**Kick-off: self-holding 1/4 inch face seal gasket**

Fitters who build gas boxes for chip-making tools drop or tilt loose gaskets, because both hands are on the nuts. They want a single-use metal face seal gasket that stays centred on the tube end by itself.

**Volume and price:** 100,000 a year, at €2.50 or less each to make and bag.

**Fits, all fixed**
- Tube end (gland): 11.4 mm head, 4.6 mm bore. Its face carries a polished, work-hardened stainless bead, 0.4 mm radius, 0.4 mm proud, on a 7.85 mm circle.
- Opposite side: a second gland, or a male body with a 12.2 mm nose. Same bead and bore.
- The nut, 9/16-18 UNF with a 12.75 mm minor diameter, must pass over whatever we supply.
- Overall length: 4 mm at most.

**Use**
- Stays on the gland in any attitude. Pushed on by a gloved hand with 30 N or less.
- Tightened 1/8 turn past finger tight. The beads must stay unmarked, since joints are remade.
- Ultra-high vacuum to 350 bar. Service to 120 °C, bake-out at 150 °C.
- Nitrogen, argon, hydrogen and dry chlorine.
- Helium leakage of 5 × 10⁻⁹ std cm³/s or less. Joints are tested through holes in the nut, so test gas must reach both beads.
- No narrowing of the line. Slots beside the gas stream may be 0.25 mm wide at most, so that chlorine purges out.

**Our side**
- We are a small-parts metal forming and turning shop with a clean room.
- Our moulding presses cannot fill walls under about 0.8 mm in hot-running plastics.
- Clean-room labour is short: 15 seconds of assembly each, at most.

## Design

**What the nut leaves me**

The nut decides most of this. Its thread has a pitch of 25.4/18 = 1.41 mm, so 1/8 turn closes the joint by 0.18 mm, or 0.09 mm a side. Everything that seals has to happen in that travel. The room around the gland is just as tight: between the 11.4 mm head and the nut's 12.75 mm minor diameter there is (12.75 − 11.4)/2 = 0.675 mm a side.

There are two separate jobs. One is to seal against two hard beads without marking them. The other is to hold on to the head with a light push.

I first try one piece, a soft metal gasket with its own skirt. To grip, the skirt must be smaller than the head, and 0.1 mm on the diameter is a 0.9% stretch. Annealed nickel would yield at that stretch and still grip too hard. At 100 MPa, a 0.5 mm wall presses on the head with 100 × 0.5/5.7 = 8.8 MPa. Over a 1.5 mm length, with friction of 0.25, that takes a push of 8.8 × π × 11.4 × 1.5 × 0.25 = 118 N, against the 30 N allowed. A closed stainless ring would see 0.009 × 193,000 = 1,700 MPa, so it would have to be slotted into spring fingers, and those scrape metal on metal next to a clean seal. I choose two pieces: a metal gasket that seals, and a plain plastic sleeve that holds it. No load from the nut may pass through the plastic.

**Where the bead touches**

A flat gasket is the cheapest seal. With a 0.4 mm bead, though, the fitting's face would still stand 0.4 − 0.09 = 0.31 mm off it after tightening. That slot is open to the gas and over the 0.25 mm limit. The sealing face would also lie exposed to scratches. So I sink a groove into each face and let the bead seal on its flank.

The groove is 0.4 mm deep with a 0.3 mm floor and 45° flanks, which makes it 1.1 mm wide at the mouth. If I centre it on the 7.85 mm bead circle, the bead touches both flanks when the faces are only 0.02 mm apart. The lands would meet long before the 0.09 mm of travel is used. I therefore move the groove out to a middle diameter of 8.2 mm. The bead now meets only the inner cone, on a circle of about 7.3 mm, with the faces 0.19 mm off the lands. Tightening takes 0.09 mm and leaves 0.10 mm for retightening. Without friction, the 45° slope makes the load on the seal 1.4 times the axial load. The seal is on the bore side, so the rest of the groove holds no process gas.

The gasket is 1.6 mm thick, which leaves a 0.8 mm web between the grooves. The bore is 5.3 mm against the gland's 4.6 mm, or 22 mm² against 16.6 mm², so it does not narrow the line.

For the metal I compare copper, soft stainless and nickel. Copper tarnishes, and it reacts with dry chlorine at much lower temperatures than nickel does. Soft stainless is harder than annealed nickel, so it is more likely to mark the beads. Nickel 200 stands dry chlorine and anneals soft, and I ask for 110 HV at most. At 350 bar the gas pushes on the bore with 35 × 2.65 × 1.6 = 148 N per side of a section. The smallest section, through the flats described below, is 3.6 mm², so the mean hoop stress is 41 MPa against a yield of at least 100 MPa.

**Holding on without getting in the way**

The sleeve is 12.4 mm outside and 11.3 mm in the bore, a 0.55 mm wall. Stretched over the head and the gasket it grows to about 12.5 mm, which still leaves 0.12 mm a side inside the nut. PCTFE springs back from about 1.2% strain, and the 0.1 mm fit uses 0.9%. At 0.15 mm it would be 1.3% and would take a set. PTFE creeps and would lose its grip, and polyethylene softens in the bake.

With a modulus of 1,400 MPa the hoop stress is 1,400 × 0.1/11.3 = 12.4 MPa, and the contact pressure is 12.4 × 0.55/5.65 = 1.2 MPa. The skirt is 2.0 mm deep, of which about 1.56 mm grips once the bead has touched. That gives 1.2 × π × 11.4 × 1.56 × 0.25 = 17 N of grip, taking friction as 0.25. The whole product weighs 0.01 N.

The gasket presses into the other end of the same sleeve, on an 11.4 mm rim in an 11.3 mm seat, and stops against an inward flange. The flange lies between gland and gasket, so pulling the sleeve off the gland brings the used gasket with it.

The flange is 0.35 mm thick at its root. Laid on the gasket's face it would fill the 0.19 mm gap and be crushed. I step the gasket's edge down by 0.35 mm so that the flange lies level with the land. The sleeve's back rim ends level with the other land, clear of a 12.2 mm nose. The step is in both faces, so either may go in first. The sleeve comes out 3.6 mm long.

A closed skirt has one drawback: it shuts test gas away from the bead inside it. I cut two flats on the gasket's rim, 10.9 mm across, which open a 0.2 mm gap to the seat. The back of the flange is coned by 0.1 mm, so the gas can carry on inward past the rim to the bead.

**Making 100,000 rings and 100,000 sleeves**

Turning the gasket from 11.4 mm bar, with 2 mm for parting and facing, uses 102 × 3.6 = 370 mm³ of nickel for a 97 mm³ ring. At this price I would rather form it cold. A slug of 6 mm wire is upset, both grooves are coined between polished dies, the flats are trimmed and the bore is pierced. This needs open flanks with no undercut, and the 45° groove and the tapered step give that. The rim is then ground for the press fit and the bore is cut on the lathe, because a pierced edge is too rough to face process gas. Tumbling, a bright anneal, electropolishing and washing follow. The anneal comes after all the cold work, so that the ring ends up soft.

A moulded sleeve would need a 0.8 mm wall, and the nut leaves 0.675 mm. So the sleeve is turned from extruded tube in one chucking, which keeps skirt and seat on one axis. The 10.4 mm flange bore lets a bar through to cut the far side. The rims are rounded, 0.25 mm at the skirt's mouth to lead it onto the head, and the sleeve is tumbled and washed. We buy in only wire, tube and bags.

**Assembly**

In the clean room the sleeve stands in a nest, seat upward. The gasket is laid in the entry chamfer and pressed home with a soft punch on its outer land. The assembler checks that it is seated, and it goes into two bags. There is no glue, and the gasket may go in either way up. The sleeve may not: both its ends have an 11.3 mm bore, so the assembler must stand it with the deeper end down.

**Check against the brief**

- Nut passes over: met, about 12.5 mm stretched against 12.75 mm.
- Length of 4 mm: met, 3.6 mm.
- Line not narrowed: met, 5.3 mm against 4.6 mm.
- Slots of 0.25 mm: met. They are 0.10 mm nominally. If the nuts and glands stretched enough to take up all the travel, they would be 0.19 mm, or 0.23 mm at the bore's chamfer.
- Push of 30 N, and holding in any attitude: 17 N calculated, to be tested. A skirt on a large head also eases the seat, and at the worst limits I estimate only about 2 N left on the gasket. That is still far above its 0.0084 N weight.
- 350 bar: the ring's stress is met. The gas parts the joint with 41.6 mm² × 35 = 1.46 kN. I estimate that about 3.7 kN of clamping remains, to be tested.
- Vacuum, leakage and test gas at both beads: to be tested. The gas path is open, but under the flange, at the edge of the flats, it is only a few hundredths of a millimetre high.
- Unmarked beads: to be tested. They depend on a soft ring, so hardness must be checked on every lot.
- 120 °C service and 150 °C bake: I estimate that these are just within the sleeve's limits, to be tested. The sleeve sets these limits, not the nickel.
- The four gases: nitrogen, argon and dry chlorine are met by the material, since the gasket's nickel is all of the product that they touch. Hydrogen at high pressure can embrittle nickel, so that is to be tested.
- 15 seconds of assembly: to be tested.
- €2.50: not costed. Cold forming, two pieces and a single press fit serve it.

One weakness stays. There is no hard stop, so the fitter's nut angle sets the squeeze, and the 0.10 mm left a side is the only margin for overtightening. This is still open: before release I must work out the load on the beads when the lands meet, at 0.19 mm of squeeze a side. If that would mark them, the groove must move inward so that the lands meet sooner.

design.py (build123d, millimetres) builds the pieces and their assembly, and ends with product, the parts list, where each made piece names the folder of its shop programs. Its other words: bodies: what moves as one, the first standing still; joins: how the copies of a body hold; order: each copy with the way it comes from, and how far; stands: false if it is held, hung or bolted down; mounted: what a wall, door or bench holds; part_of: the larger machine; yearly: how many are made in a year; spec: the ratings, loads, sizes and flows of such a product.

FILE: design.py
from math import radians, tan

from build123d import *


# Mates: a 1/4 inch face seal gland in the skirt; behind, a second gland or a male body's 12.2 nose. Beads stand 0.4 or more proud.
GLAND_HEAD_D = 11.4
GLAND_BORE_D = 4.6
BEAD_CIRCLE_D = 7.85
RATED_BAR = 350

# Gasket
GASKET_MATERIAL = "nickel alloy 200"
GASKET_T = 1.6
LAND_D = 10
STEP_D = 10.2  # foot of the drafted step from land to rim
STEP_DEPTH = 0.35  # takes the sleeve's flange; in both faces, so that either may lead
RIM_D = 11.4  # js7 after polishing
RIM_T = GASKET_T - 2 * STEP_DEPTH
RIM_CHAMFER = 0.1  # enters the seat without shaving it
VENT_FLATS = 10.9  # across two flats on the rim, which let leak test gas reach the bead inside the skirt
BORE_D = 5.3
BORE_CHAMFER = 0.04
# The bead meets the inner cone with the fitting's face 0.19 off the lands, and 1/8 turn takes 0.09 of that.
GROOVE_D = BEAD_CIRCLE_D + 0.35
GROOVE_DEPTH = 0.4
GROOVE_FLOOR = 0.3
FLANK_ANGLE = 45
GROOVE_MOUTH = GROOVE_FLOOR + 2 * GROOVE_DEPTH / tan(radians(FLANK_ANGLE))

# Retainer sleeve
SLEEVE_MATERIAL = "PCTFE"
SLEEVE_D = 12.4  # passes through the fitting's 9/16-18 UNF nut
SLEEVE_L = 3.6
GRIP = 0.1  # stretches skirt and seat by 0.9%
SKIRT_D = GLAND_HEAD_D - GRIP
SEAT_D = RIM_D - GRIP  # JS8; a press fit on the gasket's rim
SEAT_DEPTH = GASKET_T - STEP_DEPTH  # from the back rim to the flange
FLANGE_D = 10.4
FLANGE_T = STEP_DEPTH  # sunk level with the gasket's face, so that the nut's load passes through metal alone
FLANGE_RELIEF = 0.1  # the coned back stops the gasket's rim at its edge and leaves the vent flats open
FLANGE_ROOT_R = 0.1
SKIRT_DEPTH = SLEEVE_L - SEAT_DEPTH - FLANGE_T
MOUTH_R = 0.25  # leads the skirt onto the gland
BACK_R = 0.15
ENTRY_L = 0.2  # entry chamfer for the gasket
ENTRY_ANGLE = 30
ENTRY_D = SEAT_D + 2 * ENTRY_L * tan(radians(ENTRY_ANGLE))

AXIS_Z = SLEEVE_D / 2


def make_gasket():
    """Soft metal ring about z, with a bead groove in each face and a vented rim."""
    with BuildPart() as gasket:
        Cylinder(RIM_D / 2, RIM_T)
        chamfer(gasket.edges().filter_by(GeomType.CIRCLE), RIM_CHAMFER)
        with Locations((0, 0, (GASKET_T - STEP_DEPTH) / 2)):
            Cone(STEP_D / 2, LAND_D / 2, STEP_DEPTH)
        mirror(about=Plane.XY)
        Hole(BORE_D / 2)
        chamfer(gasket.edges(Select.LAST).filter_by(GeomType.CIRCLE), BORE_CHAMFER)
        # The back groove is like the front one
        with BuildSketch(Plane.XZ):
            with Locations((GROOVE_D / 2, -GASKET_T / 2)):
                Trapezoid(GROOVE_MOUTH, GROOVE_DEPTH, FLANK_ANGLE, align=(Align.CENTER, Align.MIN))
            mirror(about=Plane.XZ)
        revolve(axis=Axis.Z, mode=Mode.SUBTRACT)
        Box(RIM_D + 1, VENT_FLATS, GASKET_T + 1, mode=Mode.INTERSECT)
    return gasket.part


def make_retainer_sleeve():
    """Slightly translucent tube, plain outside. Inside, along z from the back rim: entry chamfer, gasket seat, flange, skirt."""
    flange_front = SEAT_DEPTH + FLANGE_T
    back_rim, flange_root = (SLEEVE_D / 2, 0), (SKIRT_D / 2, flange_front)
    with BuildPart() as sleeve:
        with BuildSketch(Plane.XZ) as wall:
            Polygon(back_rim, (SLEEVE_D / 2, SLEEVE_L), (SKIRT_D / 2, SLEEVE_L),
                    flange_root, (FLANGE_D / 2, flange_front), (FLANGE_D / 2, SEAT_DEPTH + FLANGE_RELIEF),
                    (SEAT_D / 2, SEAT_DEPTH), (SEAT_D / 2, ENTRY_L), (ENTRY_D / 2, 0), align=None)
            fillet(wall.vertices().group_by(Axis.Y)[-1], MOUTH_R)
            fillet(wall.vertices().sort_by_distance(back_rim)[0], BACK_R)
            fillet(wall.vertices().sort_by_distance(flange_root)[0], FLANGE_ROOT_R)
        revolve(axis=Axis.Z)
    return sleeve.part


if __name__ == "__main__":
    # The axis lies along x. The gasket's rim is pressed home against the flange, with its front face at x = 0.
    assembly = Compound(children=[
        Location((-GASKET_T, 0, AXIS_Z), (0, 90, 0)) * make_retainer_sleeve(),  # Retainer sleeve-1
        Location((-GASKET_T / 2, 0, AXIS_Z), (0, 90, 0)) * make_gasket(),  # Gasket-1
    ])

FRONT_FACE = [0, 0, AXIS_Z]
BACK_FACE = [-GASKET_T, 0, AXIS_Z]

product = {
    "name": "Retained grooved metal face seal gasket, 1/4 inch",
    "yearly": 100000,
    "pieces": {
        "Gasket": {"folder": "gasket", "material": GASKET_MATERIAL, "finish": "polished nickel"},
        "Retainer sleeve": {"folder": "retainer_sleeve", "material": SLEEVE_MATERIAL, "finish": "#4396be plastic"},
    },
    "bodies": {"sleeve": ["Retainer sleeve-1", "Gasket-1"]},
    "joins": [["Gasket-1", "Retainer sleeve-1", "press"]],
    "order": [{"put": ["Retainer sleeve-1"]}, {"put": ["Gasket-1"], "from": [-1, 0, 0], "travel": SLEEVE_L}],
    "stands": False,
    "mounted": ["Retainer sleeve-1"],
    "part_of": "1/4 inch face seal fitting",
    "spec": {
        "size": [SLEEVE_L, SLEEVE_D, SLEEVE_D],
        "grams": 1.0,
        "mates": [["Gasket-1", "face seal 1/4 gasket", FRONT_FACE, [1, 0, 0]],
                  ["Gasket-1", "face seal 1/4 gasket", BACK_FACE, [-1, 0, 0]],
                  ["Retainer sleeve-1", f"skirt on gland head {GLAND_HEAD_D}", FRONT_FACE, [1, 0, 0]]],
        "vacuum": ["Gasket-1"],
        "wetted": ["Gasket-1"],
        "meets": ["N2", "Ar", "H2", "Cl2"],
        "mbar": 1e-9,
        "bar": RATED_BAR,
        "bake_c": 150,  # the sleeve's limit
        "range_c": [-40, 120],
        "loads": [{"in": "Gasket-1", "bar": RATED_BAR}],
        "flows": [{"of": "nitrogen", "bar": RATED_BAR, "in": BACK_FACE, "out": FRONT_FACE, "bore": GLAND_BORE_D}],
    },
}
